**Hand-over: unattended coffee bar, customer visit**

The client is a small firm that sets up coffee points in stations, malls and offices. It orders for one site at a time, about 60 a year in all. It wants a robotic barista coffee kiosk: an open bar where one six-axis robot arm makes and hands over the drink. The arm must be ours, so that all spares come from us.

- **Place:** a pitch of 1600 × 1200 mm; in service nothing, the arm included, may leave it. It is rolled in through doors 2000 mm high and may weigh 650 kg.
- **Supply:** one 230 V, 32 A socket, 5500 W at most. No water pipe or drain: at least 30 l of fresh water on board.
- **Stock:** at least 200 paper cups of 380 ml (rim 90, foot 60, height 115, nesting 7.5 mm apart). One person refills water, milk, beans and cups without tools.
- **Appliances:** the client's usual bean-to-cup machine, foam printer, 10 l milk fridge and nugget ice maker. Each must come out for repair.
- **Service:** a drink in 90 s, also with people at the counter. Pickup no higher than 950 mm.
- **Arm:** 3 kg at the tool flange. The flange has the ISO 9409-1 pattern on a 31.5 mm circle, so that other tools fit. The touchscreen has VESA 75.
- **Safety:** no cage and no glass. Customers lean on the counter, so contacts must stay within ISO/TS 15066.
- **Surroundings:** indoors, with milk and coffee splashes, wiped down daily.
- **Cost:** €48,000 to build, appliances included. The client won't pay for tooling.

We have sheet-metal, machining, welding, coating and assembly shops. Castings, mouldings, prints, extrusions, gears, glass and circuit boards come from regular suppliers.

The designer's answer:

## Customers stand inside any safe distance

With no cage, the usual answer is to stop the arm when someone comes near. By ISO 13855 the field must reach 1600 × 0.25 + (1200 − 0.4 × 31) + 100 = 1690 mm. Whoever orders stands inside that, so the arm would never work. It must be harmless to touch instead, and slow at all times.

Other load cases:

- 3 kg at full stretch
- 650 kg on four castors, of which three count by the usual rule: 217 kg each, so castors rated 250 kg
- 200 cups below a 2000 mm door

## Layout and the choices behind it

The arm stands near the middle. Appliances are under a shroud on the left, cups and screen on the right, two pickup dishes in front. The printer is the farthest station, 705 mm from the base axis. With links of 250 and 301 mm, a 40 mm shoulder offset and 290 mm from wrist to cup, the cup's centre reaches 881 mm.

| Question | Taken | Rejected, and why |
|---|---|---|
| Reach | fixed base | Rail: a seventh axis and open slots in a wet counter, for stations already in reach |
| Feeling a contact | one force sensor under the base | Torque sensors in six joints: six units to buy and wire |
| Holding a cup | rigid fork, bore 80, mouth 78 | Powered jaws: another motor, a cable past the last joint and a pinch point |
| Cup stock | four stacks of 60 | Two stacks of 100: 746 mm of cups above 1239 mm end 15 mm under the door's height, with roof and light still to come |
| Arm links | milled cores, bolted side plates | Castings: patterns to pay for, and every seat still machined |

The tapered cup hangs in the fork. To let go, the fork sinks to where the cup is narrower than its mouth, then draws back.

## Six joints

All joints use bought strain wave reducers. An in-line J2 drive would measure 55.5 + 120 = 175.5 mm, more than the 174 mm shoulder, so its motor lies below the joint and drives by belt. J1, J3 and J5 also have belts. J2, J3 and J5 are forks with a second bearing opposite the reducer.

Estimated masses are 8 kg (upper arm), 2.5 (elbow), 3.3 (forearm) and 2 (wrist). J2 then holds 9.81 × (3 × 0.71 + 2 × 0.63 + 3.3 × 0.45 + 2.5 × 0.27 + 8 × 0.15) = 66 N m.

| Joint | Needs, N m | Reducer rated / peak, N m | Motor needs at rated torque, before losses / gives, N m |
|---|---|---|---|
| J1 | acceleration only | 40 / 82 | 0.33 / 1.27 |
| J2 | 66 | 87 / 204 | 0.87 / 1.27 |
| J3 | 28 | 40 / 82 | 0.33 / 0.64 |
| J4, J5 | 6.3 | 7.8 / 23 | 0.10, 0.08 / 0.42, 0.32 |
| J6 | near 0, the cup hangs on its axis | 3.5 / 8.3 | 0.07 / 0.10 |

J2 has the high-torque version of its reducer, as the next size won't fit the shoulder. The common one, rated 67 N m, would have almost no continuous margin at full stretch, and none once the centre of the 3 kg lies about 25 mm beyond the flange; a full cup weighs only about 0.4 kg. With the tool's centre 50 mm beyond the flange, J2 holds 66 + 3 × 9.81 × 0.05 = 68 N m, which leaves 19 for the weight of brakes in the wrist. Farther out, J4 and J5 pass their own rating: (7.8 − 6.3) / (3 × 9.81) = 0.05 m. Its brake holds 1.3 × 100 = 130 N m.

The force sensor (400 N m) sits on a 12.7 mm plate across two 40 × 40 × 2 tubes. A hard case is J2's peak (its drive is limited to 157 N m, though the reducer takes 204) with the arm turned sideways and 50 kg on the tubes: one drilled tube then takes 157 N m / 0.37 m + 245 N = 669 N, and sees at most 669 N × 1.046 m / 4 / 2280 mm³ = 77 MPa, against a yield of 235.

## Keeping the force path clean

A push counts only if it goes through the sensor. The counter therefore never touches the arm: a soft hollow seal bridges a 0.8 mm gap round its base. A push of 50 N stops the arm. The sensor can't feel a hand caught between two links, so the drives' torque limits must cover that. This isn't shown yet: 140 N at 0.1 m from J3 is 14 N m, half of what the joint may be holding, so limits that follow the load, and the drives' friction, have to be worked out.

At all times the arm keeps to 250 mm/s, to 100 mm/s near the front edge and to 40 mm/s where it closes on a dish or appliance. A hand caught there sees 50 N + 75 N/mm × (0.4 mm of reaction + 0.4 mm of braking) = 110 N, against 140. At 50 mm/s it would see 50 + 75 × (0.5 + 0.62) = 134 N, and only 2 ms more reaction would pass the limit. A face caught at 40 mm/s sees the same 110 N, against 65: missed. Stop force and closing speed must come down, or a sensor over the counter must stop the arm for a head.

Scanners under the cabinet could allow more speed when nobody is near. But they would miss thin strips behind the castors, and the force on a caught hand grows with speed, so the kiosk has none.

The fork could swing past the front edge. A safe zone in the controller ends 20 mm inside the counter.

## Cables that twist

Cables run inside the arm. J4 turns ±175°, and the wrist's two cables have little length there. They wind into a loose coil in the forearm; the shorter has 577 mm free, so 175° / 0.577 m = 303°/m, against a rating of 360. Loose laps in the base do the same for J1.

## Water, ice and cups

Two 18.9 l bottles (39 kg) ride out through a rear door on slides rated 68 kg. Floor pan, bottom rails and partition are welded into a tray, so a leak stays out of the electrics. Ice rises by a straight hose to a dispenser over the printer.

Each cup stack sits in four scrolls round one ring gear. One turn drops one cup, and an optical sensor must see it fall before anything is poured.

## Making 60 a year without tooling

A mould of about €10,000 over 60 kiosks adds €167 to one cover, and the arm has eight painted cover shapes. So none of our own pieces needs a mould or a die.

| Pieces | Material | Process, and what it asks |
|---|---|---|
| Frame | S235 tube and plate | sawn or laser-cut, welded; vents in closed tubes |
| Counter, floor pan, partition | stainless 304 | laser; flat sheets |
| Skins, shroud, door, tower | DC01, 1.9 mm | laser, bent or rolled, coated |
| Arm cores and side plates | 6061-T6 | milled; seat and dowel holes in one set-up |
| Round arm parts | 6061-T6, stainless 303 | turned |
| Covers, scrolls, cable sleeves | PA12 | powder printed; covers painted |
| Dishes, ring gears, outlets | acetal | turned; gears hobbed |
| Header, disc, seal collar, cup tubes | acrylic | laser, turned or sawn |

Appliances, reducers, motors, bearings, controller, sensors, slides, latches and switchgear are bought.

## Assembly and repair

1. Weld and coat the cabinet, then fit electrics and water system.
2. Lower on the counter with its fascia.
3. Build and test the arm on the bench, and lower it whole through the counter onto two dowels.
4. Fit the shroud, slide the appliances in from the left, and close the wall with five screws.
5. Add pedestal, droppers, tower, screen and doors, and measure contact forces.

Appliances under the shroud leave by the left wall; the ice maker leaves by a rear door, once bottle tray, slides, tank and pump are out. A raised header flap frees the fridge door.

## Check against the brief

| Target | Verdict |
|---|---|
| 1600 × 1200 mm | Met by the body, whose outermost part is the counter, and by the mains lead, which leaves through the floor pan (from the back it would bend about 90 mm out behind the counter); for the arm to be tested, as it depends on the safe zone |
| Doors 2000 mm high | Met: 1812 mm |
| 650 kg | Met by estimate: 500 kg, perhaps 550 with full bottles; weigh the first |
| 230 V, 32 A, 5500 W | Met: 2900 + 1200 + 450 + 240 + 75 + 65 = 4930 W |
| 30 l of water | Met: 37.8 l |
| 200 cups | Met: 240 |
| Refilling without tools | Met but for cups: they go in over a rim at 1810 mm, so most people need a step with a platform and handrail, which isn't among the kiosk's parts yet and must be added |
| Appliances removable | Met: the tallest, 572 mm without its hopper, passes under 581 mm; the ice maker, 440 × 500 mm, through 530 × 540 mm, but only after tray, slides, tank and pump |
| 90 s a drink | To be tested; arm moves are estimated at 48 s if the arm closes at 50 mm/s, so at 40 they take at most 48 × 50 / 40 = 60 s; that leaves 30 s for cup, ice, brewing and printing, whose times must be added up first, and the arm's route shortened if they take longer or the closing speed comes down |
| Pickup below 950 mm | Met: the dish's rim is at 840 mm, the cup's at 943 |
| 3 kg at the flange | To be tested; at full stretch, with the load's centre 50 mm beyond the flange, J2 has 87 − 68 = 19 N m in hand, less what brakes in the wrist will take; J4 and J5 pass their rating from 50 mm |
| Flange circle 31.5, VESA 75 | Met: four M5 threads on 31.5 mm; four holes for M4, 75 mm apart |
| ISO/TS 15066 | Missed for a caught face, 110 N against 65, and open for a hand between two links; to be tested on each kiosk; the caught hand has 30 N in hand |
| Daily wiping | Missed at the arm's joints: the counter is coated stainless, dishes and arm base are sealed, and the arm's side covers are bedded in peelable silicone sealant, but the elbow hood's edges and the 1 mm running gaps are open and need lip seals; the seals' drag, and room for them beside the stop grooves of J2 and J3, have to be worked out |
| Own arm and spares | Met: our links, catalogue drives |
| €48,000 | Not costed: parts and shop hours have to be priced before release; served by the tool-free processes, the single force sensor and the fork without a drive |

Trade-offs, of which I accept only the second:

- J4 and J5 have no brakes, so the wrist can sink when power fails or a stop button or door switch cuts it, and spill a hot drink, which misses the safety that an open counter needs. Both need spring brakes that hold their reducers' rated 7.8 N m at the joint; room for them in elbow and forearm, and for their wires in the arm's slim cables and plugs, has to be worked out.
- At 0.3 l a drink, water lasts at most 126 drinks and runs out before the cups.

## A limp wrist over hot coffee

The model that follows has neither the wrist's brakes nor the arm's lip seals yet. Both hold up its release, and so do the force on a caught face, the open case of a hand between two links, the missing step and the unpriced cost.

design.py (build123d, millimetres) builds the pieces and their assembly, and ends with product, the parts list, where each made piece names the folder of its shop programs. Its other words: bodies: what moves as one, the first standing still; joins: how the copies of a body hold; joints: a tree, each at 0 in the pose drawn; stops: copies that meet at the end of a range; couples: gears, screws, belts and cables; cables: drawn only; order: each copy with the way it comes from, and how far; show: about six seconds of the product at work; yearly: how many are made in a year; spec: the ratings, loads, sizes and flows of such a product; drives: what moves each axis; tools: tool points with their payload. Part 1 of 7:

FILE: design.py
"""Robotic barista coffee kiosk: cabinet, appliance shroud, cup tower with four droppers, and a six-axis arm."""
import math
from collections import namedtuple
from functools import cache

from build123d import *


# ---------------------------------------------------------------- stock and standard sizes
THIN, SKIN, SHEET, PLATE, PAD, SLAB = 1.52, 1.9, 3.04, 4.76, 9.53, 12.7
BRAKE_R = 3  # inside radius of every bend on the press brake
SEAM = 0.3  # root gap of a butt weld
PITCH = {2: 0.4, 2.5: 0.45, 3: 0.5, 4: 0.7, 5: 0.8, 6: 1, 8: 1.25, 10: 1.5}
CLEAR = {2: 2.4, 2.5: 2.9, 3: 3.4, 4: 4.5, 5: 5.5, 6: 6.6, 8: 9, 10: 11}
HEAD = {2: 3.8, 2.5: 4.5, 3: 5.5, 4: 7, 5: 8.5, 6: 10, 8: 13, 10: 16}
KEY = {2: 1.5, 2.5: 2, 3: 2.5, 4: 3, 5: 4, 6: 5, 8: 6, 10: 8}
COUNTERBORE = {3: 6.2, 4: 7.6, 5: 9.2}
NUT, CLINCH_NUT = {4: (7, 3.2, 5), 5: (8, 4.7, 6.2), 6: (10, 5.2, 7)}, {4: (5.4, 7.9, 2), 6: (8.7, 11, 4)}  # flats or shank, then height or body, then height
WAVE_T, THRUST_T = 0.5, 1.6  # DIN 137 and nylon washers
FLOATING = {5: 6, 6: 7.5}  # clearance holes in welded plates
LEAD_IN = 0.4  # chamfer at seats, spigots and journals
SLIP = 0.04  # a spigot under its bore
PIN_GRIP, BEARING_GRIP = 0.02, 0.006  # interference of dowels and of inner rings
BOND, BEARING_PLAY = 0.05, 0.02  # play of a bonded seat, and of a bonded bearing
PRINTED_BOND = 0.3  # play of a printed seat, which the adhesive fills
HINGE_L, HINGE_LEAF, HINGE_T, KNUCKLE, HINGE_PIN = 60, 20, 1.5, 8, 4
HINGE_HOLES = [(13, -22), (15, 0), (13, 22)]  # M4: from the pin, and along it

# ---------------------------------------------------------------- cabinet
WIDTH, DEPTH, COUNTER_Z, CORNER_R = 1600, 1200, 825, 100
RECESS, SKIRT_Z = 35, 70  # the body lies this far behind the fascia, and ends this high
BODY_X, BODY_Y, BODY_R = WIDTH / 2 - RECESS, DEPTH / 2 - RECESS, CORNER_R - RECESS
UNDER_Z = COUNTER_Z - SHEET
BAND_MID, BAND_WIDE, BAND_NARROW = 444, 540, 118  # the lit Y recess
SWEEP_X, SWEEP_Y, SWEEP_R = (-90, 188), (-150, 122), 230  # where its edges slope, at the front and on the right
LOWER_FASCIA_X, LOWER_FASCIA_END, LAP = -785, 480, 30
FASCIA_SEAMS = (-200, 250)
LIP_SET, LIP_GAP, LIP_SPLIT = 14, 3, -330
LIGHT_H = 12
TUBE, TUBE_WALL = 40, 2  # frame
FRAME_X, FRAME_Y = 700, BODY_Y - SKIN
RAIL_Y = FRAME_Y - TUBE / 2
CASTOR_H, CASTOR_WHEEL, CASTOR_TREAD, CASTOR_TRAIL = 90, 65, 38, 28
CASTOR_PLATE, CASTOR_HOLES, CASTOR_SHEET = (98, 72), (78, 52), 3
CASTORS = [(-605, -515, 45), (605, -515, 45), (-695, 335, 180), (695, 335, 180)]  # x, y, swivel angle
PAN_Z = CASTOR_H + PAD
FLOOR_Z = PAN_Z + SHEET
ARM_X, ARM_Y = 124, 110
BEARER_X = (ARM_X - 185, ARM_X + 185)
POST_X = (-FRAME_X + TUBE / 2, *BEARER_X, FRAME_X - TUBE / 2)
FLOOR_BEARER_X, FLOOR_BEARER_H = (-500, -240), 25  # under the tank and the bottles
DRAIN_AT, DRAIN_D = (-730, 0), 20  # where the wet bay's tray overflows to
DECK_X = 500  # the deck plates start here
FOOT_Z, FORCE_SENSOR_H = 670, 44  # the arm stands on a force sensor, and that on the arm plate
ARM_PLATE, ARM_PLATE_TOP, ARM_PLATE_BOLTS, ARM_PLATE_HOLE = (400, 300), FOOT_Z - FORCE_SENSOR_H, (370, 240), 150
BEARER_Z, BOLT_SLEEVE = ARM_PLATE_TOP - SLAB - TUBE / 2, (8.4, 16, TUBE - TUBE_WALL)
PARTITION_X, PANEL_X = BEARER_X[0] - TUBE / 2, BEARER_X[1] + TUBE / 2
PANEL_Z = (150, 700)
DOOR_Y, DOOR_Z, DOOR_GAP, DOOR_FLANGE = (40, 490), (FLOOR_Z + THRUST_T, 635), 3, 26
PIVOT = (BODY_X - 14, DOOR_Y[1] - 14)
LATCH_AT, LATCH_PLATE = (105, 360), (42, 125)
LATCH_BARREL, LATCH_FLATS, LATCH_PLAY, LATCH_NUT = 22, 19, 0.3, (27, 5)  # M22 x 1.5 with two flats, in a double-D hole
DOOR_SWITCH, SWITCH_STUDS, SWITCH_EAR, SWITCH_SET, SWITCH_GAP = (24, 14, 8), 38, 3, 9, 6  # beside each opening, facing a coded magnet on its door
DOOR_SWITCH_AT, HATCH_SWITCH_X, HEADER_SWITCH_AT = (DOOR_Y[0] - SWITCH_SET, 520), 170, (385, 1325)
LATCH_SET = LATCH_AT[0] - DOOR_Y[0]  # from the edge of its opening
HATCHES, HATCH, HATCH_Z, HATCH_LAP, HATCH_SWING = (-365, 365), (530, 540), 425, 7, 110  # service doors at the back
HATCH_HINGES = [(HATCH[0] / 2 + HATCH_LAP + 0.5, z) for z in (-180, 180)]
HATCH_LATCH, HATCH_EARTH = (LATCH_SET - HATCH[0] / 2, 0), (230, 0)
FAN, FAN_T, FAN_HOLES = 120, 25, 105
SIDE_FANS, FLOOR_FANS = [(-350, 290), (-210, 290)], [(ARM_X, -330), (520, -330)]  # they blow out of the wet and the dry bay
STOP_AT, RESET_AT, ISOLATOR_AT = (20, 620), (66, 620), (20, 500)  # on the back
GLAND_AT = (20, 480)  # in the floor pan, so that the mains lead stays under the kiosk
FRONT_STOP_AT, STOP_BOX, BUTTON_HOLE = (581, -408, 968), (68, 68, 53), 22.5  # on a bracket behind the screen: the customer sees and strikes it over the screen's top edge
STOP_BOX_SCREWS, STOP_BRACKET_W, STOP_BRACKET_X, STOP_BRACKET_STUDS = 36, 56, (504, 544), [(520, -422), (520, -394)]
GROMMET_D = 40
GROMMETS = [(-700, -335), (-700, -435), (736, -172), (600, -480), (-735, 240), (-655, -270)]  # through the counter
PARTITION_GROMMETS = [(-435, 740), (-375, 740), (440, 740)]  # for power, for signals, and for the back of the shroud
LEAD_HOLE, UPPER_LEADS_Y, LOWER_LEAD_X = 7.5, (LIP_SPLIT - 20, LIP_SPLIT + 20), 600  # for the leads of the lights
DISC_D, DISC_T, ARM_HOLE, TAPE, SEAL_CORD = 420, 6, 310, 0.6, 4
COLLAR_D, COLLAR_LIP, COLLAR_DROP, SEAL_GAP, SEAL_GROOVE = 196, (204, 3), 4, 0.8, (3.2, 5.4)  # the seal's collar in the disc; the gland's depth and width
DISH_D, DISH_BORE, DISH_H, DISH_SCREWS = 124, 85, 15, 104
DISHES = [(ARM_X + side * 105, -505) for side in (-1, 1)]
DISH_FLOOR, DISH_WEEP, DISH_GLAND = 3, 4, (24.4, 1.5)  # spills leave by a hole at the back, and an O-ring keeps them off the sensor's thread
SENSOR_D, SENSOR_UP, SENSOR_L = 18, 6, 52  # its face stands clear of the dish's wet floor, inside the cup's hollow foot

# ---------------------------------------------------------------- shroud and screen
SHROUD_X, SHROUD_Y, SHROUD_TOP, SHROUD_R, SHROUD_FLANGE = (-790, -230), (-525, 400), 1408, 48, 31
NOTCH_X, NOTCH_Z, NOTCH_R, EDGE_W = -312, 1252, 52, 14
SHROUD_SCREWS = [(x, y) for x in (-690, -550) for y in (SHROUD_Y[0] + 22, SHROUD_Y[1] - 22)]
WALL_GAP, WALL_TAB, WALL_TAB_HOLE, WALL_TAB_Z, WALL_TAB_Y = 0.5, (30, 36), 18, (880, 1330), 100  # the left wall comes off, and the appliances slide out that way
ANTENNA, ANTENNA_AT, ANTENNA_STUD = (80, 15), (-735, 1310), 12  # on the back of the shroud
HEADER_T = 5
HEADER_SET, HEADER_ARCH, HEADER_LEG, MAGNET_D = 10, 45, 28, 16  # the plate behind the header, and the magnets that hold on it
HEADER_SCREWS = [(y, NOTCH_Z + 12) for y in (SHROUD_Y[0] + 14, SHROUD_Y[1] - 14)]
HEADER_HINGE_Y = [sum(SHROUD_Y) / 2 + k * 297 for k in (-1, 0, 1)]
HOPPER_AT, HOPPER = (-632, -80), (170, 130)
BREWER_H, HOPPER_NECK = 572, (60, 20)  # the hopper lifts out of the grinder's mouth
PRINTER_Y, BREWER_Y, FRIDGE_Y = -400, -80, 240
FRIDGE_FRONT, FRIDGE_PIVOT = 398, (430, 115)
ICE_AT, ICE_SPIGOT, ICE_HOSE = (-585, -270), (28, 15), 50  # the insulated hose rises straight from the ice maker, between printer and brewer
ICE_BIN, ICE_BIN_AT, ICE_SHELF_X, ICE_SHELF_Y, ICE_SHELF_Z = (320, 235, 138), (-460, -361), (-545, -280), -236, 1260  # the dispenser over the printer
ICE_SPOUT_AT, ICE_TUBE, ICE_WALL, ICE_DROP, ICE_FOOT, ICE_FOOT_SCREWS = (-345, ICE_AT[1]), 38, 1.5, 135, (86, 50), 64
BRACKET_Y, BRACKET_SCREWS = -318, [(-246, -298), (-222, -298)]
SCREEN, SCREEN_AT, SCREEN_LEAN = (328, 218, 14), (581, -517, 971), 40  # the middle of its back
AERIAL_AT, AERIAL_D, AERIAL_L, AERIAL_DROOP = (93, -99, -28), 8, 96, 7  # the screen's rod aerial, on an elbow at its back
PANE_ROOM, PANE_SQUEEZE = 1.5, 0.3  # the gaskets round the fridge's and the screen's glass
VESA, VESA_UP = 75, 15  # VESA 75, M4
STAND_X, STAND_Y, STAND_R = (483, 679), (-545, -440), 20
STAND_SCREWS = [(x, y) for x in (535, 668) for y in (-505, -477)]

# ---------------------------------------------------------------- pedestal, tower and droppers
PEDESTAL_X, PEDESTAL_Y, PEDESTAL_TOP, PEDESTAL_R = (410, 790), (-372, 28), 1197, 18
THROAT_AT, THROAT_R, TOE_X = (572, 995), 150, 520
PEDESTAL_BOLTS = [(x, y) for x in (560, 740) for y in (-330, -14)]
STRUT_X, STRUT_Y, STRUT_Z = 771, (140, 262), (935, 1045)
STRUT_SCREWS = [(742, y) for y in (170, 232)]
TOWER_AT, TOWER, TOWER_H, TOWER_R = (575, -172), (330, 364), 615, 45
# window edges as they run round a corner: degrees round it, lower and upper edge above the pedestal
FRONT_WINDOW = [(0, 55, 566), (15, 58, 565), (30, 64, 562), (45, 73, 556), (60, 86, 548), (75, 103, 536), (90, 126, 520)]
REAR_WINDOW = [(0, 175, 548), (15, 178, 544), (30, 187, 532), (45, 204, 510), (60, 235, 474), (75, 300, 404)]
WINDOW_BULGE, PANE_T, PANE_LAP, TAPE_W = 66, 3, 15, 12
TOWER_SCREWS = [(x, y) for x in (-90, 90) for y in (-165, 165)]
ROOF_HINGE_X = (-75, 75)
CUP_RIM, CUP_FOOT, CUP_H, CUP_LIP, CUP_PITCH, CUPS = 90, 60, 115, 3, 7.5, 60
CUP_HOLLOW = 7  # under its floor
TUBE_PITCH, CUP_TUBE_D, CUP_TUBE_WALL, CUP_TUBE_L = 160, 100, 3, 480
DROPPER_PLATE, SPACER_L, SPACER_R = 298, 40, 138
OUTLET_D, OUTLET_BORE, OUTLET_DROP, OUTLET_COLLAR = 98, 93, 95, (104, 3)
MODULE, RING_TEETH, SCROLL_TEETH, PINION_TEETH, GEAR_W, BACKLASH = 1, 108, 18, 36, 8, 0.15
SCROLL_R, PINION_R = (RING_TEETH + SCROLL_TEETH) * MODULE / 2, (RING_TEETH + PINION_TEETH) * MODULE / 2
SCROLL_CORE, SCROLL_TIP, SCROLL_H, WEDGE_ANGLE, JOURNAL = 16.5, 20.2, 23, 17, 7
SCROLL_TOP, LEDGE_Z, FLIGHT_Z = SPACER_L - 1, 30, 37.6  # above the lower plate
WEDGE_NOSE, PINION_W, PINION_HUB = (4.1, 4.9), 5, (10, 5.2)  # the nose's underside and top above the ledge; the hub's diameter and length
SCROLL_HOME = 220  # degrees at which the scrolls wait, with the stack on their upper flights
HOME_R, HOME_MAGNET, HOME_SWITCH, HOME_GAP = 13.5, (3, 2), (5, 30), 1.5  # a scroll's pocket then points away from its stack; one in four holds a magnet, over a Hall switch
DROP_SENSOR, DROP_SENSOR_M, DROP_SENSOR_UP, OUTLET_ANGLES = (8, 14, 8), 6, 14, (315, 180, 180, 45)  # an optical sensor in each outlet's wall, and the side that it is on
OUTLET_NOTCH = 5  # in the lower plate, for the set screw that keeps an outlet from turning
SOCKET_D, SOCKET_H, SOCKET_SCREWS = 118, 10, 109

# ---------------------------------------------------------------- electrics and water
DIN_L, DIN_Y, DIN_Z = 440, 260, (570, 410)
BOARD, BOARD_HOLES, BOARD_AT, BOARD_POST = (150, 130), (140, 120), (260, 240), 10
BOARD_PLUGS = {"supply": (-58, -36), "lights": (-43, -36), "pump": (-28, -36), "valve": (-13, -36), **{f"dropper {k + 1}": (4 + 17 * k, -36) for k in range(4)}, "sensors": (-22, 36), "link": (32, 36), "levels": (48, 36),
               **{f"stack {k + 1}": (17 * k - 20, 58) for k in range(4)}}
CONTROLLER, CONTROLLER_AT, CONTROLLER_SCREWS = (240, 340, 170), (ARM_X, 230), (264, 280)
PANEL_EARTH, COUNTER_EARTH, HEADER_EARTH, DOOR_EARTH, WALL_EARTH = (500, 480), (-400, FRIDGE_Y), (310, 1382), (PIVOT[0], PIVOT[1] - 60), (320, 1100)
LUG_T, LUG_L, PLUG_D = 1.7, 18, 62
PLUG_AT = (-160, BODY_Y - 5, PLUG_D / 2)
PUMP_AT, PUMP_SCREWS = (-520, 110), (70, 110)
ICE_MAKER, ICE_MAKER_AT = (440, 400, 500), (-430, -280)
TRAY, TRAY_AT, TRAY_Z = (278, 600, 70), (-260, 240), 162  # it carries both bottles out over the sill
SLIDE_H, SLIDE_T, SLIDE_STEP, SLIDE_BALL = 51, 12.7, 7.6, 3.5  # each rail is lower than the one round it by the step
SLIDE_SCREWS, TRAY_SCREWS, SLIDE_TAB = (-250, 0, 250), (-280, -30, 280), (6, 8, 14)  # the stop tabs: length, and from and to across the rail
SLIDE_BRACKET, SLIDE_STUDS = (40, 560), [(26, y) for y in (-255, 0, 255)]
BOTTLES, BOTTLE_H = [(TRAY_AT[0], y) for y in (85, 365)], 490
TANK_AT, TANK, TANK_NECK, TANK_H = (-535, 385), (220, 260, 380), (0, 80), 405
LANCE_CAP, LANCE_COUPLING, LEAK_PROBE, LEAK_PROBE_AT = 20, 55, (40, 30, 12), (-450, 0)

# ---------------------------------------------------------------- arm
# Links are drawn from the side: x to the rear, y up, z along the joint's axis to the right.
SHOULDER_OFFSET, SHOULDER_Z, UPPER_ARM, ELBOW_OFFSET, FOREARM, FLANGE_S = 40, 1046, 250, 60, 295, 162
RANGES = {"J1": (-175, 175), "J2": (-65, 115), "J3": (-120, 50), "J4": (-175, 175), "J5": (-210, 30), "J6": (-180, 180)}
Unit = namedtuple("Unit", "size od flange pcd screws m body depth out length bore shaft out_d out_pcd out_n out_m in_d in_pcd")
UNIT_14 = Unit(14, 74, 7, 64, 8, 3, 54, 26, 19, 52.5, 14, 18, 45, 34, 8, 3, 27, 20.5)  # hollow strain wave units; the output spigots and their bolt circles are assumed
UNIT_20 = Unit(20, 95, 8, 84, 12, 3, 74, 25.5, 19, 51.5, 21, 26, 62, 46, 8, 4, 34, 27.5)
UNIT_25 = Unit(25, 115, 9, 102, 12, 4, 90, 27.5, 21, 55.5, 29, 35, 76, 57, 12, 4, 42, 35.5)
Servo = namedtuple("Servo", "side pilot pcd m shaft reach key flange socket")
FRAME_60, FRAME_40 = Servo(60, 50, 70, 5, 14, 30, 5, 6, 50), Servo(40, 30, 46, 4, 8, 25, 3, 5, 33)
MOTOR_PLUG, PLUG_IN, PLUG_OUT, PLUG_GRIP, COUPLER = (16, 12), 4, 6, 0.06, (20, 10, 8)
LOOM_PLUG = (5.5, 12)  # slim enough to pass through the sleeve in J4 beside the other cable
Belt = namedtuple("Belt", "teeth driven driver width plane")  # plane: its middle, behind the reducer's seat
BELT_1, BELT_2, BELT_3, BELT_5 = Belt(71, 44, 36, 15, 41.5), Belt(144, 60, 60, 15, 36.5), Belt(130, 48, 40, 15, 36.5), Belt(101, 36, 30, 6, 31)
BELT_PITCH, BELT_BACK, BELT_LAND, BELT_TOOTH = 3, 0.8, 0.38, 1.1
BELT_2_LEAN, BELT_3_LEAN = 12, 7  # the motors lie this many degrees behind their joints
PILOT, OUTPUT_WALL, RUN_GAP = 2, 7, 1  # recess for an output, wall behind it, gap between links
DOWEL, DOWEL_L = 6, 16
FOOT, FOOT_T, FOOT_BOLTS, FOOT_DOWEL_HOLE = 210, 10, 170, DOWEL + 0.02
FOOT_DOWELS, BATTERY, BATTERY_AT, BATTERY_SCREWS, BATTERY_LEAD = [(-92, -60), (92, 60)], (56, 20, 20), (0, 24), 68, (0, 0)
FORCE_FLANGE, FORCE_BODY, FORCE_SOCKET, FORCE_SOCKET_AT = 18, 190, (12, 14), (-76, 9)  # its M12 socket is at the front of the lower flange
BASE_D, BASE_BORE, BASE_PCD, BASE_TOP, CAP_T, CAP_PLAY = 180, 164, 172, 855, 10, 0.2
BASE_WINDOW, GUARD_SCREWS, GUARD_WRAP = (-50, 50, 16, 122, 12), [(0, 9), (0, 129)], 40  # at the back, under the counter: for the J1 belt and motor plate
J1_SEAT, STANDOFF_L, CONNECTOR_AT, CONNECTOR_D, CONNECTOR_SCREWS, CONNECTOR_TOP = 839, 65, (0, -35), 30, (31, 31), 16
TURRET_W, CHEEK_T, SHOULDER_R, SHOULDER_W = 76, 14, 67.5, 174
TURRET_BOTTOM, TURRET_CORNERS, TURRET_CORNER_R, SADDLE_TOP = BASE_TOP + RUN_GAP - SHOULDER_Z, (-2, 72), 30, -78
TURRET_WINDOW = [(-12, -181, 10), (77, -181, 10), (69, -85, 10), (-12, -85, 10)]
SADDLE_RELIEF, SADDLE_WAY = -55, 56
EAR_SCREWS, EAR_DOWELS = [(-36, -90), (-20, -163), (79, -100), (86, -168)], [(-28, -112), (84, -135)]
UPPER_W, ELBOW_R, WAIST_R, UPPER_COVER_W = 74, 56, 50, 184
ELBOW_SWEEP = [(-70, -50), (-30, -50), (25, -84), (80, -84)]  # top of the upper arm's core, from the elbow axis
CHEEK_SCREWS, CHEEK_DOWELS = [(-25, 117), (56.5, 127), (-35, 188), (0, 171)], [(-30, 160), (50, 161)]
MOTOR_WINDOW, MOTOR_PLATE_SCREWS, TENSION = 64, (20, 77), 2.5
TRUNNION_L, TRUNNION_S = (88, 8, 77, 4, 35, 47, 26), (62, 6, 52, 3, 25, 37, 18)  # flange, its depth, bolt circle, thread, journal, bearing, bore
BEARING_W, STOP_W, STOP_DEPTH = 7, 7, 8
STOP_L, OVERRUN, BUFFER_T, BUFFER_SQUEEZE = 20, 1, 4, 1.2  # a pin meets its buffer 1 degree past the range, and squeezes it so far before the groove's end takes it
STOPS = {"J2": (61, 295), "J3": (50, 235)}  # radius and angle of the stop pins
ZERO_PIN, ZERO_MARK = 4, (2, 1)  # a pin sets J1, J2, J3 and J5 to zero, and a pair of dots J4 and J6
ZERO_AT, ZERO_R, ZERO_ANGLE = (32, -42), {"J2": 61, "J3": 50, "J5": 38}, 110
COVER_WALL, COVER_SEAT = 2.5, 3
EAR_COVER_SCREWS = [(-43, 44), (43, 44), (-30, -140), (88, -118)]
UPPER_COVER_SCREWS = [(-35, 286), (35, 286), (-41, 205), (53, 205), (-13, 87), (49, 92)]
ELBOW_W, ELBOW_BACK, ROLL_STATOR, ROLL_SHAFT_END = UPPER_W - 2 * RUN_GAP, 12, -16, 7.5
ROLL_MOTOR, FLANGE_MOTOR = (50, 14, 35, 26, 4), (40, 8, 25.5, 17, 3.6)  # diameter, stack, gap diameter, bore, end winding
READER_R, HOOD_BOSSES, HOOD_SPARE = 28.5, (-42, 42), 3
SLEEVE_BEARING, BRIDGE_T = (12, 21, 5), 4  # carries the free end of the sleeve in J4
COIL_R, COIL_PITCH, COIL_TURNS = 22, 12, {"J5": 3.25, "J6": 2.75}  # the wrist's two cables wind round the J4 axis in the forearm, side by side
COIL_X, COIL_LEAD, LOOM_SET = 183, [(1, -14, -11), (COIL_R, -15, -1)], 2.1  # where the coil starts; the corners that lead to it; each cable's place off the sleeve's axis
LOOM_D, LOOM_CLAMP, LOOM_CLAMP_BASE, ELBOW_CLAMP_AT = 4, (12, 8, 12), (18, 2), (22, 8)  # a clamp holds both at each end of their free run
# hood: along the roll axis, half width, bottom, top, fullness
HOOD = [(-56, 42, 18, 102, 2), (-38, 44, 12, 103, 2.2), (-15, 46, 4, 104, 2.5), (8, 46, -2, 102, 2.6), (28, 44, -6, 94, 2.6), (42, 41, -8, 83, 2.6), (51, 36, -6, 70, 2.6), (56, 27, 2, 54, 2.4)]
FOREARM_W, FORE_CHEEK_T, WRIST_R, COLLAR_R, FORE_TAIL, COLLAR_X = 70, 10, 45, 42, 165, 208
FORE_COVER_W, FORE_CROWN_X, FORE_CROWN_R = 140, 50, 1400
FORE_NOSE, FORE_WINDOW, PITCH_SEAT = [(67, 46), (47, 12)], (76, 213, -30, 30), 26
FORE_SCREWS, FORE_DOWELS = [(x, y) for x in (74, 150) for y in (-36, 36)], [(128, -36), (128, 36)]
FILLER, FILLER_PLAY = (30, 8), 0.25  # length and depth of the plugs in the window
FORE_COVER_SCREWS = [(x, side * y) for x, y in ((32, 39), (168, 36.5)) for side in (-1, 1)]
WRIST_W, NECK, NECK_S, NECK_BORE, READER_S = FOREARM_W - 2 * RUN_GAP, 42, 72, 34, 59
# along the tool, from the J5 axis
CUFF_D, CUFF_S, NOSE_D, NOSE_S, RETAINER_S, WRIST_PCD = 66, 87, 58, 117, (147, 152), 50
SPLINE_S, FLEX_S, ROLLER, STATOR_S, ROTOR_BEARINGS = 120, 137, (20, 36, 8), 95, (70, 82)
SPLINE_PCD, FLEX_PCD = 35, 12.5
FLEX_BORE, JOURNAL_L, RETAINER_PILOT, NIP = 7, 4.5, 1.4, 0.2  # both clamps of the output bearing stand off by the nip, so they bear on its rings
FLANGE_D, FLANGE_PCD, FLANGE_RECESS, FLANGE_PIN = 40, 31.5, 20, 5  # ISO 9409-1-31.5-4-M5
ADAPTER_D, ADAPTER_STEP, ADAPTER_S = 57, (48, 164), 172
FORK_T, FORK_STEM, FORK_BORE, FORK_MOUTH, FORK_PRONG, FORK_WRAP, CUP_S = 10, 24, 80, 78, 9, 26, 290


# ================================================================ helpers
UP = (Align.CENTER, Align.CENTER, Align.MIN)
CUT = Mode.SUBTRACT
FLIP = Rot(180, 0, 0)


def polar(r, degrees, at=(0, 0)):
    return at[0] + r * math.cos(math.radians(degrees)), at[1] + r * math.sin(math.radians(degrees))


def bolt_circle(d, n, start=None):
    return [polar(d / 2, (180 / n if start is None else start) + k * 360 / n) for k in range(n)]


def grid(size, at=(0, 0), angle=0):
    return [polar(b * size[1] / 2, angle + 90, polar(a * size[0] / 2, angle, at)) for a in (-1, 1) for b in (-1, 1)]


def frame(origin, x, z):
    return Plane(origin, x_dir=x, z_dir=z).location


def slab(sketch, z0, z1, mode=Mode.ADD, plane=Plane.XY):
    """A sketch extruded between two levels of a plane."""
    return extrude([plane.offset(z0) * f for f in sketch.faces()], amount=z1 - z0, dir=plane.z_dir, mode=mode)


def rounds(points, d, z0, z1, mode=CUT, plane=Plane.XY):
    """Holes, or with Mode.ADD bosses, between two levels of a plane."""
    with BuildSketch() as s:
        with Locations(*points):
            Circle(d / 2)
    slab(s.sketch, min(z0, z1), max(z0, z1), mode, plane)


def counterbores(points, m, face, seat, far, plane=Plane.XY):
    rounds(points, COUNTERBORE[m], face, seat, plane=plane)
    rounds(points, CLEAR[m], seat, far, plane=plane)


def outline(points):
    """A polygon; a third number rounds that corner."""
    flat = [p[:2] for p in points]
    turn = sum(a[0] * b[1] - a[1] * b[0] for a, b in zip(flat, flat[1:] + flat[:1]))
    with BuildSketch() as s:
        Polygon(*(flat if turn > 0 else flat[::-1]), align=None)
        for p in points:
            if len(p) > 2 and p[2]:
                fillet(s.vertices().sort_by_distance((p[0], p[1], 0))[0], p[2])
    return s.sketch


def rect(x0, x1, y0, y1, r=0):
    return outline([(x0, y0, r), (x1, y0, r), (x1, y1, r), (x0, y1, r)])


def centred(size, r=0, at=(0, 0), grow=0):
    return rect(at[0] - size[0] / 2 - grow, at[0] + size[0] / 2 + grow, at[1] - size[1] / 2 - grow, at[1] + size[1] / 2 + grow, r and r + grow)


def slots(points, length, width, angle=0):
    with BuildSketch() as s:
        with Locations(*points):
            SlotOverall(length, width, rotation=angle)
    return s.sketch


def turned(profile, mode=Mode.ADD, plane=Plane.XY):
    """A profile of (diameter, z) revolved about the plane's axis; a third number chamfers that corner."""
    corners, points = [Vector(p[0] / 2, p[1]) for p in profile], []
    for k, (p, c) in enumerate(zip(profile, corners)):
        points += [c + (n - c).normalized() * p[2] for n in (corners[k - 1], corners[(k + 1) % len(corners)])] if len(p) > 2 else [c]
    section = Plane(plane.origin, x_dir=plane.x_dir, z_dir=-plane.y_dir) * outline([(p.X, p.Y) for p in points]).face()
    revolve(section, Axis(plane.origin, plane.z_dir), mode=mode)


def seat(d, mouth, floor, plane=Plane.XY):
    """A fitted bore with a lead-in at its mouth."""
    turned([(0, mouth), (d + 2 * LEAD_IN, mouth), (d, mouth + math.copysign(LEAD_IN, floor - mouth)), (d, floor), (0, floor)], CUT, plane)


def hull(*discs, inset=0):
    """Arcs and tangents round discs (centre, radius), given anticlockwise."""
    discs = [(c, r - inset) for c, r in discs]
    normals = [math.degrees(math.atan2(b[1] - a[1], b[0] - a[0]) - math.acos((ra - rb) / math.dist(a, b))) for (a, ra), (b, rb) in zip(discs, discs[1:] + discs[:1])]
    with BuildSketch() as s:
        with BuildLine():
            for k, ((a, ra), (b, rb)) in enumerate(zip(discs, discs[1:] + discs[:1])):
                CenterArc(a, ra, normals[k - 1], (normals[k] - normals[k - 1]) % 360)
                Line(polar(ra, normals[k], a), polar(rb, normals[k], b))
        make_face()
    return s.sketch


Fold = namedtuple("Fold", "plane t path")  # the sheet lies left of the path; a corner's third number is its inside radius


def bends(fold):
    """Each bend of a folded sheet: centre, inside radius, angle at which it starts, and turn (positive to the left)."""
    found = []
    for a, b, c in zip(fold.path, fold.path[1:], fold.path[2:]):
        before, after = (math.degrees(math.atan2(q[1] - p[1], q[0] - p[0])) for p, q in ((a, b), (b, c)))
        turn = (after - before + 180) % 360 - 180
        r, side = b[2] + fold.t * (turn > 0), math.copysign(90, turn)
        found.append((polar(r, before + side, polar(-r * math.tan(math.radians(abs(turn) / 2)), before, b)), b[2], before - side, turn))
    return found


def folded(fold, z0, z1):
    """A sheet with parallel bends, between two levels of its plane."""
    path = fold.path
    first, last = (math.degrees(math.atan2(q[1] - p[1], q[0] - p[0])) + 90 for p, q in (path[:2], path[-2:]))
    with BuildSketch() as s:
        with BuildLine():
            for depth in (0, fold.t):
                at = polar(depth, first, path[0])
                for centre, inside, start, turn in bends(fold):
                    r = inside + (fold.t - depth if turn > 0 else depth)
                    Line(at, polar(r, start, centre))
                    at = polar(r, start + turn, centre)
                    ThreePointArc(polar(r, start, centre), polar(r, start + turn / 2, centre), at)
                Line(at, polar(depth, last, path[-1]))
            Line(path[0], polar(fold.t, first, path[0]))
            Line(path[-1], polar(fold.t, last, path[-1]))
        make_face()
    slab(s.sketch, z0, z1, plane=fold.plane)


def rolled_opening(centre, r, stations, plane=Plane.XY):
    """An opening in a rolled sheet, square to it: stations are (degrees round the roll, from, to along its axis)."""
    sections = [Wire.make_polygon([plane.from_local_coords((*polar(r + dr, a, centre), z)) for dr, z in ((-6, lo), (6, lo), (6, hi), (-6, hi))]) for a, lo, hi in stations]
    add(Solid.make_loft(sections), mode=CUT)


def plan(inset):
    """The counter's outline, set in by so much."""
    return centred((WIDTH, DEPTH), CORNER_R, grow=-inset)


def involute_gear(teeth):
    """Spur gear of 20 degrees with a tooth on +x."""
    pitch = teeth * MODULE / 2
    base, root, tip = pitch * math.cos(math.radians(20)), pitch - 1.25 * MODULE, pitch + MODULE
    unwound = lambda r: math.degrees(math.tan(math.acos(base / r)) - math.acos(base / r))
    half = lambda r: 90 / teeth - math.degrees(BACKLASH / 2 / pitch) + unwound(pitch) - unwound(max(r, base))
    foot = max(root, base)
    with BuildSketch() as s:
        with BuildLine():
            for a in (k * 360 / teeth for k in range(teeth)):
                for side in (-1, 1):
                    ThreePointArc(*[polar(r, a + side * half(r)) for r in (foot, (foot + tip) / 2, tip)])
                    if foot > root:
                        Line(polar(root, a + side * half(root)), polar(foot, a + side * half(foot)))
                Line(polar(tip, a - half(tip)), polar(tip, a + half(tip)))
                Line(polar(root, a + half(root)), polar(root, a + 360 / teeth - half(root)))
        make_face()
    return s.sketch


def hexagon(across):
    with BuildSketch() as s:
        RegularPolygon(across / 2, 6, major_radius=False)
    return s.sketch


O = [(0, 0)]
FRONT = Plane.XZ  # x across, y up; its levels run toward the customer
SIDE = Plane.YZ


# ================================================================ standard parts
@cache
def make_screw(kind, m, length):
    with BuildPart() as p:
        tip = 0.12 * m
        if kind == "ISO4762":
            turned([(0, -length), (m, -length, tip), (m, 0), (HEAD[m], 0), (HEAD[m], m, 0.1 * m), (0, m)])
            slab(hexagon(KEY[m]), 0.45 * m, m, CUT)
        elif kind == "ISO7380":
            turned([(0, -length), (m, -length, tip), (m, 0), (1.9 * m, 0), (1.9 * m, 0.08 * m), (1.5 * m, 0.36 * m), (0.85 * m, 0.55 * m), (0, 0.55 * m)])
            slab(hexagon(0.62 * m), 0.15 * m, m, CUT)
        elif kind == "STUD":
            turned([(0, 0), (m, 0), (m, length, tip), (0, length)])
        elif kind == "HEADED":
            turned([(0, -0.24 * m), (1.56 * m, -0.24 * m, 0.1 * m), (1.56 * m, 0), (m, 0), (m, length, tip), (0, length)])
        else:
            turned([(0, -length), (m, -length, tip), (m, 0), (0, 0)])
            slab(hexagon(m / 2), -0.4 * length, 0, CUT)
    return p.part


@cache
def make_nut(kind, m):
    with BuildPart() as p:
        if kind == "CLINCH":
            shank, body, height = CLINCH_NUT[m]
            turned([(m, -0.9), (shank, -0.9), (shank, 0), (body, 0), (body, height), (m, height)])
        else:
            flats, metal, height = NUT[m]
            slab(hexagon(flats), 0, metal)
            turned([(0, metal), (0.94 * flats, metal), (0.8 * flats, height), (0, height)])
            rounds(O, m, 0, height)
    return p.part


@cache
def make_ring(bore, outside, width):
    """A bearing's ring, a seal, a washer or an encoder's magnet."""
    with BuildPart() as p:
        Cylinder(outside / 2, width, align=UP)
        Hole(bore / 2)
    return p.part


def bearing_rings(bore, outside, width):
    race = bore + 0.32 * (outside - bore)
    return make_ring(bore, race, width), make_ring(race + 0.4, outside, width)


@cache
def make_dowel(d, length):
    with BuildPart() as p:
        turned([(0, 0), (d, 0, 0.1 * d), (d, length, 0.1 * d), (0, length)])
    return p.part


@cache
def make_standoff(m, length, stud):
    with BuildPart() as p:
        slab(hexagon(HEAD[m]), 0, length)
        rounds(O, m, -stud, 0, Mode.ADD)
        rounds(O, m, length - 2.4 * m, length)
    return p.part


@cache
def make_hinge_base(crank=0):
    """The fixed leaf, along -x, with the outer knuckles and the pin on z; crank: how far the door stands off its frame."""
    back, third = -KNUCKLE / 2, HINGE_L / 6
    with BuildPart() as p:
        Cylinder(KNUCKLE / 2, HINGE_L)
        slab(rect(-HINGE_LEAF, 0, back - crank, back + HINGE_T), -HINGE_L / 2, HINGE_L / 2)
        slab(centred((KNUCKLE + 2, 2 * KNUCKLE)), -third, third, CUT)
        Cylinder(HINGE_PIN / 2, HINGE_L)
        rounds([(-x, z) for x, z in HINGE_HOLES], CLEAR[4], 0, KNUCKLE, plane=FRONT)
    return p.part


@cache
def make_hinge_leaf(stop=0):
    """The moving leaf, along +x, with the middle knuckle; stop: the angle at which its tab meets the fixed leaf."""
    back, third = -KNUCKLE / 2, HINGE_L / 6 - 0.1
    with BuildPart() as p:
        Cylinder(KNUCKLE / 2, 2 * third)
        slab(rect(0, HINGE_LEAF, back, back + HINGE_T), -third, third)
        slab(rect(1 - back, HINGE_LEAF, back, back + HINGE_T), -HINGE_L / 2, HINGE_L / 2)
        if stop:
            slab(Rot(0, 0, -stop) * rect(-KNUCKLE, 0, back + HINGE_T, 0), -third, third)
        Hole(HINGE_PIN / 2 + 0.03)
        rounds(HINGE_HOLES, CLEAR[4], 0, KNUCKLE, plane=FRONT)
    return p.part


@cache
def make_pot_magnet():
    with BuildPart() as p:
        turned([(0, -HEADER_SET), (MAGNET_D, -HEADER_SET), (MAGNET_D, 0, 1), (0, 0)])
        rounds(O, 4, -7, 0)
    return p.part


@cache
def make_grommet(grip, d=GROMMET_D):
    with BuildPart() as p:
        turned([(d - 6, -grip - 2), (d + 6, -grip - 2), (d + 6, -grip), (d, -grip), (d, 0), (d + 6, 0), (d + 6, 5, 2), (d - 6, 5)])
    return p.part


@cache
def make_lead_grommet(grip):
    with BuildPart() as p:
        turned([(4.5, -grip - 1.5), (LEAD_HOLE + 3, -grip - 1.5, 0.5), (LEAD_HOLE + 3, -grip), (LEAD_HOLE, -grip), (LEAD_HOLE, 0), (LEAD_HOLE + 3, 0), (LEAD_HOLE + 3, 1.5, 0.5), (4.5, 1.5)])
    return p.part


@cache
def make_earth_lug():
    with BuildPart() as p:
        slab(outline([(-4.75, -4.75, 4.5), (5, -4.75), (11, -2), (11, 2), (5, 4.75), (-4.75, 4.75, 4.5)]), 0, LUG_T)
        rounds([(0, 2.8)], 5.5, 10, LUG_L, Mode.ADD, SIDE)
        rounds([(0, 2.8)], 3.8, 11, LUG_L, plane=SIDE)
        rounds(O, 5.3, 0, LUG_T)
    return p.part


def make_mains_plug():
    with BuildPart() as p:
        turned([(0, 0), (30, 0, 2), (36, 35), (PLUG_D, 60), (PLUG_D, 100, 2), (PLUG_D - 5, 100), (PLUG_D - 5, 145), (PLUG_D - 10, 145), (PLUG_D - 10, 102), (0, 102)])
        rounds(bolt_circle(25, 3), 6, 102, 140, Mode.ADD)
    return p.part


@cache
def make_castor_plate():
    with BuildPart() as p:
        slab(centred(CASTOR_PLATE, 8), -CASTOR_SHEET, 0)
        rounds(grid(CASTOR_HOLES), CLEAR[8], -CASTOR_SHEET, 0)
        turned([(0, -CASTOR_SHEET), (58, -CASTOR_SHEET), (58, -12, 2), (12, -12), (12, -16.4), (22, -16.4), (22, -19), (0, -19)])  # race and king pin
    return p.part


CASTOR_AXLE = (-CASTOR_TRAIL, CASTOR_WHEEL / 2 - CASTOR_H)


@cache
def make_castor_fork():
    half = CASTOR_TREAD / 2 + 1
    with BuildPart() as p:
        slab(hull(((22, -19.2), 7), ((-24, -19.2), 7), (CASTOR_AXLE, 12)), -half - 4, half + 4, plane=FRONT)
        slab(rect(-60, 40, -80, -16.2), -half, half, CUT, FRONT)
        rounds([CASTOR_AXLE], 10, -half, half, Mode.ADD, FRONT)
        for side in (-1, 1):
            slab(Pos(*CASTOR_AXLE) * hexagon(16), *sorted((side * (half + 4), side * (half + 10))), plane=FRONT)
        slab(outline([(-30, -62), (34, -52), (34, -44), (-30, -50)]), half + 4, half + 7, plane=FRONT)  # side brake lever, drawn fixed
    return p.part


@cache
def make_castor_wheel():
    with BuildPart() as p:
        Cylinder(CASTOR_WHEEL / 2, CASTOR_TREAD)
        fillet(p.edges().filter_by(GeomType.CIRCLE), 5)
        Hole(5.1)
    return p.part


# ================================================================ cabinet; its sheets are drawn about the middle of the floor
def box_tube(length, height=TUBE):
    slab(centred((TUBE, height), 2 * TUBE_WALL), -length / 2, length / 2)
    slab(centred((TUBE, height), 2 * TUBE_WALL, grow=-TUBE_WALL), -length / 2, length / 2, CUT)


def fan_guards(fans, z0, z1, plane=Plane.XY):
    """Finger-proof slots and screw holes for fans behind a sheet."""
    for off in range(-45, 46, 9):
        slab(slots([(x, y + off) for x, y in fans], round(2 * math.sqrt((FAN / 2 - 3) ** 2 - off**2)), 6), z0, z1, CUT, plane)
    rounds([q for at in fans for q in grid((FAN_HOLES, FAN_HOLES), at)], CLEAR[4], z0, z1, plane=plane)


RAIL_L, CROSS_L, POST_L = 2 * FRAME_X, 2 * (FRAME_Y - TUBE), UNDER_Z - FLOOR_Z - 2 * TUBE
VENT = 3.5  # lets the air out of a tube that is welded shut


@cache
def make_long_rail():
    with BuildPart() as p:
        box_tube(RAIL_L)
    return p.part


@cache
def make_cross_rail():
    with BuildPart() as p:
        box_tube(CROSS_L)
        rounds(O, VENT, 0, TUBE, plane=FRONT)
    return p.part


@cache
def make_floor_bearer():
    with BuildPart() as p:
        box_tube(2 * RAIL_Y, FLOOR_BEARER_H)
    return p.part


@cache
def make_post():
    with BuildPart() as p:
        box_tube(POST_L)
        rounds(O, VENT, 0, TUBE, plane=SIDE)
    return p.part


@cache
def make_arm_bearer():
    bolts = [(0, ARM_Y + side * ARM_PLATE_BOLTS[1] / 2) for side in (-1, 1)]
    with BuildPart() as p:
        box_tube(CROSS_L)
        rounds(bolts, CLEAR[10], 0, TUBE, plane=FRONT)
        rounds(bolts, BOLT_SLEEVE[1] + 2, -TUBE, 0, plane=FRONT)  # sleeves keep the bolts from crushing the tube
    return p.part


@cache
def make_castor_pad():
    with BuildPart() as p:
        slab(centred(CASTOR_PLATE, 4, grow=6), 0, PAD)
        rounds(grid(CASTOR_HOLES), 8, 0, PAD)
    return p.part


SLIDE_X = TRAY[0] / 2 + SLIDE_T
TRAY_STUDS = [(TRAY_AT[0] + side * (SLIDE_X - x), TRAY_AT[1] + y) for side in (-1, 1) for x, y in SLIDE_STUDS]
PAN_STUDS = grid(CONTROLLER_SCREWS, CONTROLLER_AT) + grid(PUMP_SCREWS, PUMP_AT) + TRAY_STUDS


def make_floor_pan():
    with BuildPart() as p:
        slab(plan(RECESS + SKIN), 0, SHEET)
        rounds(PAN_STUDS, 5, 0, SHEET)
        rounds([PIVOT], 6.1, 0, SHEET)
        rounds([DRAIN_AT], DRAIN_D, 0, SHEET)
        rounds([GLAND_AT], 25.5, 0, SHEET)
        fan_guards(FLOOR_FANS, 0, SHEET)
    return p.part


def deck_plate(side, grommets):
    slab(rect(side * DECK_X, side * BODY_X, -CROSS_L / 2, CROSS_L / 2), 0, PLATE)
    slab(plan(RECESS + SKIN), 0, PLATE, Mode.INTERSECT)
    slab(slots([(x + side * 50, y) for x, y in grommets], 160, 60), 0, PLATE, CUT)

def make_left_deck_plate():
    with BuildPart() as p:
        deck_plate(-1, [*GROMMETS[:2], GROMMETS[4]])
        rounds(SHROUD_SCREWS, CLINCH_NUT[6][0], 0, PLATE)
        slab(hull((GROMMETS[5], 30), (ICE_AT, 35)), 0, PLATE, CUT)
    return p.part


def make_right_deck_plate():
    with BuildPart() as p:
        deck_plate(1, [GROMMETS[2]])
        rounds(PEDESTAL_BOLTS, FLOATING[6], 0, PLATE)
        rounds(STAND_SCREWS + STRUT_SCREWS + STOP_BRACKET_STUDS, FLOATING[5], 0, PLATE)
        rounds([GROMMETS[3]], 60, 0, PLATE)
    return p.part


def make_arm_plate():
    with BuildPart() as p:
        slab(centred(ARM_PLATE, 10), -SLAB, 0)
        rounds(grid(ARM_PLATE_BOLTS), 8, -SLAB, 0)
        rounds(grid((FOOT_BOLTS, FOOT_BOLTS)), CLEAR[10], -SLAB, 0)
        rounds(FOOT_DOWELS, DOWEL - PIN_GRIP, -SLAB, 0)
        rounds(O, ARM_PLATE_HOLE, -SLAB, 0)  # frees the connector, the battery and the screws of the J1 motor plate
    return p.part


def make_partition():
    with BuildPart() as p:
        slab(rect(-RAIL_Y, RAIL_Y, FLOOR_Z + TUBE, UNDER_Z - TUBE - 5), -THIN, 0)
        slab(rect(2 - CROSS_L / 2, CROSS_L / 2 - 2, FLOOR_Z, FLOOR_Z + TUBE), -THIN, 0)
        rounds(PARTITION_GROMMETS, GROMMET_D, -THIN, 0)
    return p.part


DIN_SCREWS = [(DIN_Y + side * (DIN_L / 2 - 10), z) for z in DIN_Z for side in (-1, 1)]


def make_electrical_panel():
    with BuildPart() as p:
        slab(rect(-RAIL_Y, RAIL_Y, *PANEL_Z, 5), 0, PLATE)
        rounds(DIN_SCREWS, 4, 0, PLATE)
        rounds(grid(BOARD_HOLES, BOARD_AT), 3, 0, PLATE)
        rounds([PANEL_EARTH], 5, 0, PLATE)
    return p.part


UPPER_LEAD_Z, LOWER_LEAD_Z = (BAND_MID + side * (BAND_NARROW / 2 + LIP_SET - LIGHT_H / 2) for side in (1, -1))
SKIN_R, FASCIA_R = BODY_R - SKIN, CORNER_R - SKIN
FRONT_SKIN = Fold(Plane.XY, SKIN, [(-BODY_X, 0), (-BODY_X, -BODY_Y, SKIN_R), (BODY_X, -BODY_Y, SKIN_R), (BODY_X, 0)])
REAR_SKIN = Fold(Plane.XY, SKIN, [(BODY_X, 0), (BODY_X, BODY_Y, SKIN_R), (-BODY_X, BODY_Y, SKIN_R), (-BODY_X, 0)])
UPPER_FASCIA = Fold(Plane.XY, SKIN, [(-WIDTH / 2, FASCIA_SEAMS[0]), (-WIDTH / 2, -DEPTH / 2, FASCIA_R), (WIDTH / 2, -DEPTH / 2, FASCIA_R), (WIDTH / 2, FASCIA_SEAMS[1])])
REAR_FASCIA = Fold(Plane.XY, SKIN, [(WIDTH / 2, FASCIA_SEAMS[1]), (WIDTH / 2, DEPTH / 2, FASCIA_R), (-WIDTH / 2, DEPTH / 2, FASCIA_R), (-WIDTH / 2, FASCIA_SEAMS[0])])
LOWER_FASCIA = Fold(Plane.XY, SKIN, [(LOWER_FASCIA_X, LOWER_FASCIA_END), (LOWER_FASCIA_X, -DEPTH / 2, FASCIA_R), (BODY_X + SKIN, -DEPTH / 2, FASCIA_R), (BODY_X + SKIN, CORNER_R - DEPTH / 2 + LAP)])


def front_edge(side, shift=0):
    """The upper (1) or lower (-1) edge of the recess, from left to right."""
    wide, narrow = (BAND_MID + side * (h / 2 + shift) for h in (BAND_WIDE, BAND_NARROW))
    return [(-WIDTH / 2 - 10, wide), (SWEEP_X[0], wide, SWEEP_R), (SWEEP_X[1], narrow, SWEEP_R), (WIDTH / 2 + 10, narrow)]


def side_edge(shift=0):
    """The upper edge on the right, from front to back."""
    wide, narrow = (BAND_MID + h / 2 + shift for h in (BAND_WIDE, BAND_NARROW))
    return [(LIP_SPLIT, narrow), (SWEEP_Y[0], narrow, SWEEP_R), (SWEEP_Y[1], wide, SWEEP_R), (DEPTH / 2 + 10, wide)]


UPPER_LIP, SIDE_LIP, LOWER_LIP = Fold(FRONT, SKIN, front_edge(1, LIP_SET)), Fold(SIDE, SKIN, side_edge(LIP_SET)), Fold(FRONT, SKIN, front_edge(-1, LIP_SET)[::-1])


def light_on(lip):
    """The path of a light strip on the open side of a lip."""
    corners = [(*q[:2], r + lip.t if turn > 0 else r - LIGHT_H) for q, (_, r, _, turn) in zip(lip.path[1:], bends(lip))]
    return Fold(lip.plane, LIGHT_H, [lip.path[-1], *corners[::-1], lip.path[0]])


def make_front_skin():
    with BuildPart() as p:
        folded(FRONT_SKIN, SKIRT_Z, UNDER_Z)
        for x, _, _ in CASTORS[:2]:  # room for the castors to swing
            slab(rect(x - 70, x + 70, 0, CASTOR_H + 4, 5), 0, DEPTH, CUT, FRONT)
        rounds([(y, UPPER_LEAD_Z) for y in UPPER_LEADS_Y], LEAD_HOLE, 0, WIDTH, plane=SIDE)
        rounds([(LOWER_LEAD_X, LOWER_LEAD_Z)], LEAD_HOLE, 0, DEPTH, plane=FRONT)
        fan_guards(SIDE_FANS, -WIDTH, 0, SIDE)
    return p.part


def hatch_screws(side):
    """The hinges' screws in the skin (1) or in the panel (-1), from the middle of the opening."""
    return [(x + side * a, z + b) for x, z in HATCH_HINGES for a, b in HINGE_HOLES]


HATCH_SWITCH_AT = [(side * HATCH_SWITCH_X, HATCH_Z + HATCH[1] / 2 + SWITCH_SET) for side in (-1, 1)]


def switch_studs(at=(0, 0), angle=0):
    return [polar(SWITCH_STUDS / 2, angle + a, at) for a in (0, 180)]


def make_rear_skin():
    with BuildPart() as p:
        folded(REAR_SKIN, SKIRT_Z, UNDER_Z)
        slab(rect(*DOOR_Y, FLOOR_Z, DOOR_Z[1] + DOOR_GAP, 2), 0, WIDTH, CUT, SIDE)
        for x in HATCHES:
            slab(centred(HATCH, 20, (x, HATCH_Z)), -DEPTH, 0, CUT, FRONT)
            rounds([(x + math.copysign(a, x), HATCH_Z + b) for a, b in hatch_screws(1)], CLINCH_NUT[4][0], -DEPTH, 0, plane=FRONT)
        rounds([STOP_AT, RESET_AT, ISOLATOR_AT], BUTTON_HOLE, -DEPTH, 0, plane=FRONT)
        rounds(switch_studs(DOOR_SWITCH_AT, 90), 4, 0, WIDTH, plane=SIDE)
        rounds([q for at in HATCH_SWITCH_AT for q in switch_studs(at)], 4, -DEPTH, 0, plane=FRONT)
    return p.part


def make_upper_fascia():
    front, side = front_edge(1), side_edge()
    with BuildPart() as p:
        folded(UPPER_FASCIA, BAND_MID, UNDER_Z)
        slab(outline([*front, (front[-1][0], 0), (front[0][0], 0)]), -DEPTH, DEPTH, CUT, FRONT)
        slab(outline([*side, (side[-1][0], 0), (side[0][0], 0)]), 0, WIDTH, CUT, SIDE)
    return p.part


def make_rear_fascia():
    with BuildPart() as p:
        folded(REAR_FASCIA, BAND_MID + BAND_WIDE / 2, UNDER_Z)
    return p.part


def make_lower_fascia():
    edge = front_edge(-1)
    with BuildPart() as p:
        folded(LOWER_FASCIA, SKIRT_Z, BAND_MID)
        slab(outline([*edge, (edge[-1][0], COUNTER_Z), (edge[0][0], COUNTER_Z)]), -DEPTH, DEPTH, CUT, FRONT)
    return p.part


def upper_run(fold, inner):
    """A band inside the upper fascia, along the left side and the front."""
    with BuildPart() as p:
        folded(fold, CORNER_R - DEPTH / 2, DEPTH / 2)
        slab(plan(SKIN) - plan(inner) - rect(0, WIDTH, LIP_SPLIT, DEPTH), 0, COUNTER_Z, Mode.INTERSECT)
    return p.part


def side_run(fold, inner):
    """The same along the right side and the back."""
    with BuildPart() as p:
        folded(fold, -WIDTH / 2, WIDTH / 2)
        slab(plan(SKIN) - plan(inner) - rect(-WIDTH, 0, -DEPTH, DEPTH / 2 - CORNER_R), 0, COUNTER_Z, Mode.INTERSECT)
    return p.part


def lower_run(fold, width, end):
    trough = lambda inset: rect(LOWER_FASCIA_X + inset, BODY_X + SKIN - inset, inset - DEPTH / 2, DEPTH, CORNER_R - inset)
    with BuildPart() as p:
        folded(fold, -LOWER_FASCIA_END, DEPTH / 2)
        slab(trough(SKIN) - trough(SKIN + width) - plan(RECESS) - rect(end, WIDTH, -DEPTH, 2 * DEPTH), 0, COUNTER_Z, Mode.INTERSECT)
    return p.part


def make_upper_lip():
    return upper_run(UPPER_LIP, RECESS - LIP_GAP)


def make_side_lip():
    return side_run(SIDE_LIP, RECESS - LIP_GAP)


def make_lower_lip():
    return lower_run(LOWER_LIP, 2 * RECESS, BODY_X - 10)


def make_counter():
    with BuildPart() as p:
        slab(plan(0), -SHEET, 0)
        rounds([(ARM_X, ARM_Y)], ARM_HOLE, -SHEET, 0)
        rounds(GROMMETS, GROMMET_D, -SHEET, 0)
        rounds(SHROUD_SCREWS + PEDESTAL_BOLTS, CLEAR[8], -SHEET, 0)
        rounds(STAND_SCREWS + STRUT_SCREWS + STOP_BRACKET_STUDS, 8, -SHEET, 0)
        rounds([ICE_AT], ICE_HOSE + 6, -SHEET, 0)
        rounds(BRACKET_SCREWS, CLEAR[5], -SHEET, 0)
        rounds([COUNTER_EARTH], 5, -SHEET, 0)
        rounds(DISHES, SENSOR_D, -SHEET, 0)
        rounds(DISH_HOLES, CLEAR[4], -SHEET, 0)
    return p.part


DISH_HOLES = [(x + side * DISH_SCREWS / 2, y) for x, y in DISHES for side in (-1, 1)]
DOOR = Fold(FRONT, SKIN, [(BODY_X - DOOR_FLANGE, DOOR_Z[0]), (BODY_X, DOOR_Z[0], BRAKE_R), (BODY_X, DOOR_Z[1], BRAKE_R), (BODY_X - DOOR_FLANGE, DOOR_Z[1])])


def double_d(at=(0, 0), play=0):
    """A latch's barrel, or with play its hole."""
    with BuildSketch() as s:
        with Locations(at):
            Circle((LATCH_BARREL + play) / 2)
            Rectangle(LATCH_FLATS + play, 2 * LATCH_BARREL, mode=Mode.INTERSECT)
    return s.sketch


def make_door():
    with BuildPart() as p:
        folded(DOOR, DOOR_GAP - DOOR_Y[1], -DOOR_Y[0] - DOOR_GAP)
        rounds([PIVOT], 8.3, 0, COUNTER_Z)
        rounds([DOOR_EARTH], 5, LATCH_AT[1], COUNTER_Z)
        slab(double_d(LATCH_AT, LATCH_PLAY), 0, WIDTH, CUT, SIDE)
    return p.part


def make_pivot_bracket():
    with BuildPart() as p:
        slab(outline([(-16, -25, 5), (BODY_X - SKIN - PIVOT[0], -25), (BODY_X - SKIN - PIVOT[0], 20), (-16, 20, 5)]), 0, SHEET)
        rounds(O, 6.1, 0, SHEET)
    return p.part
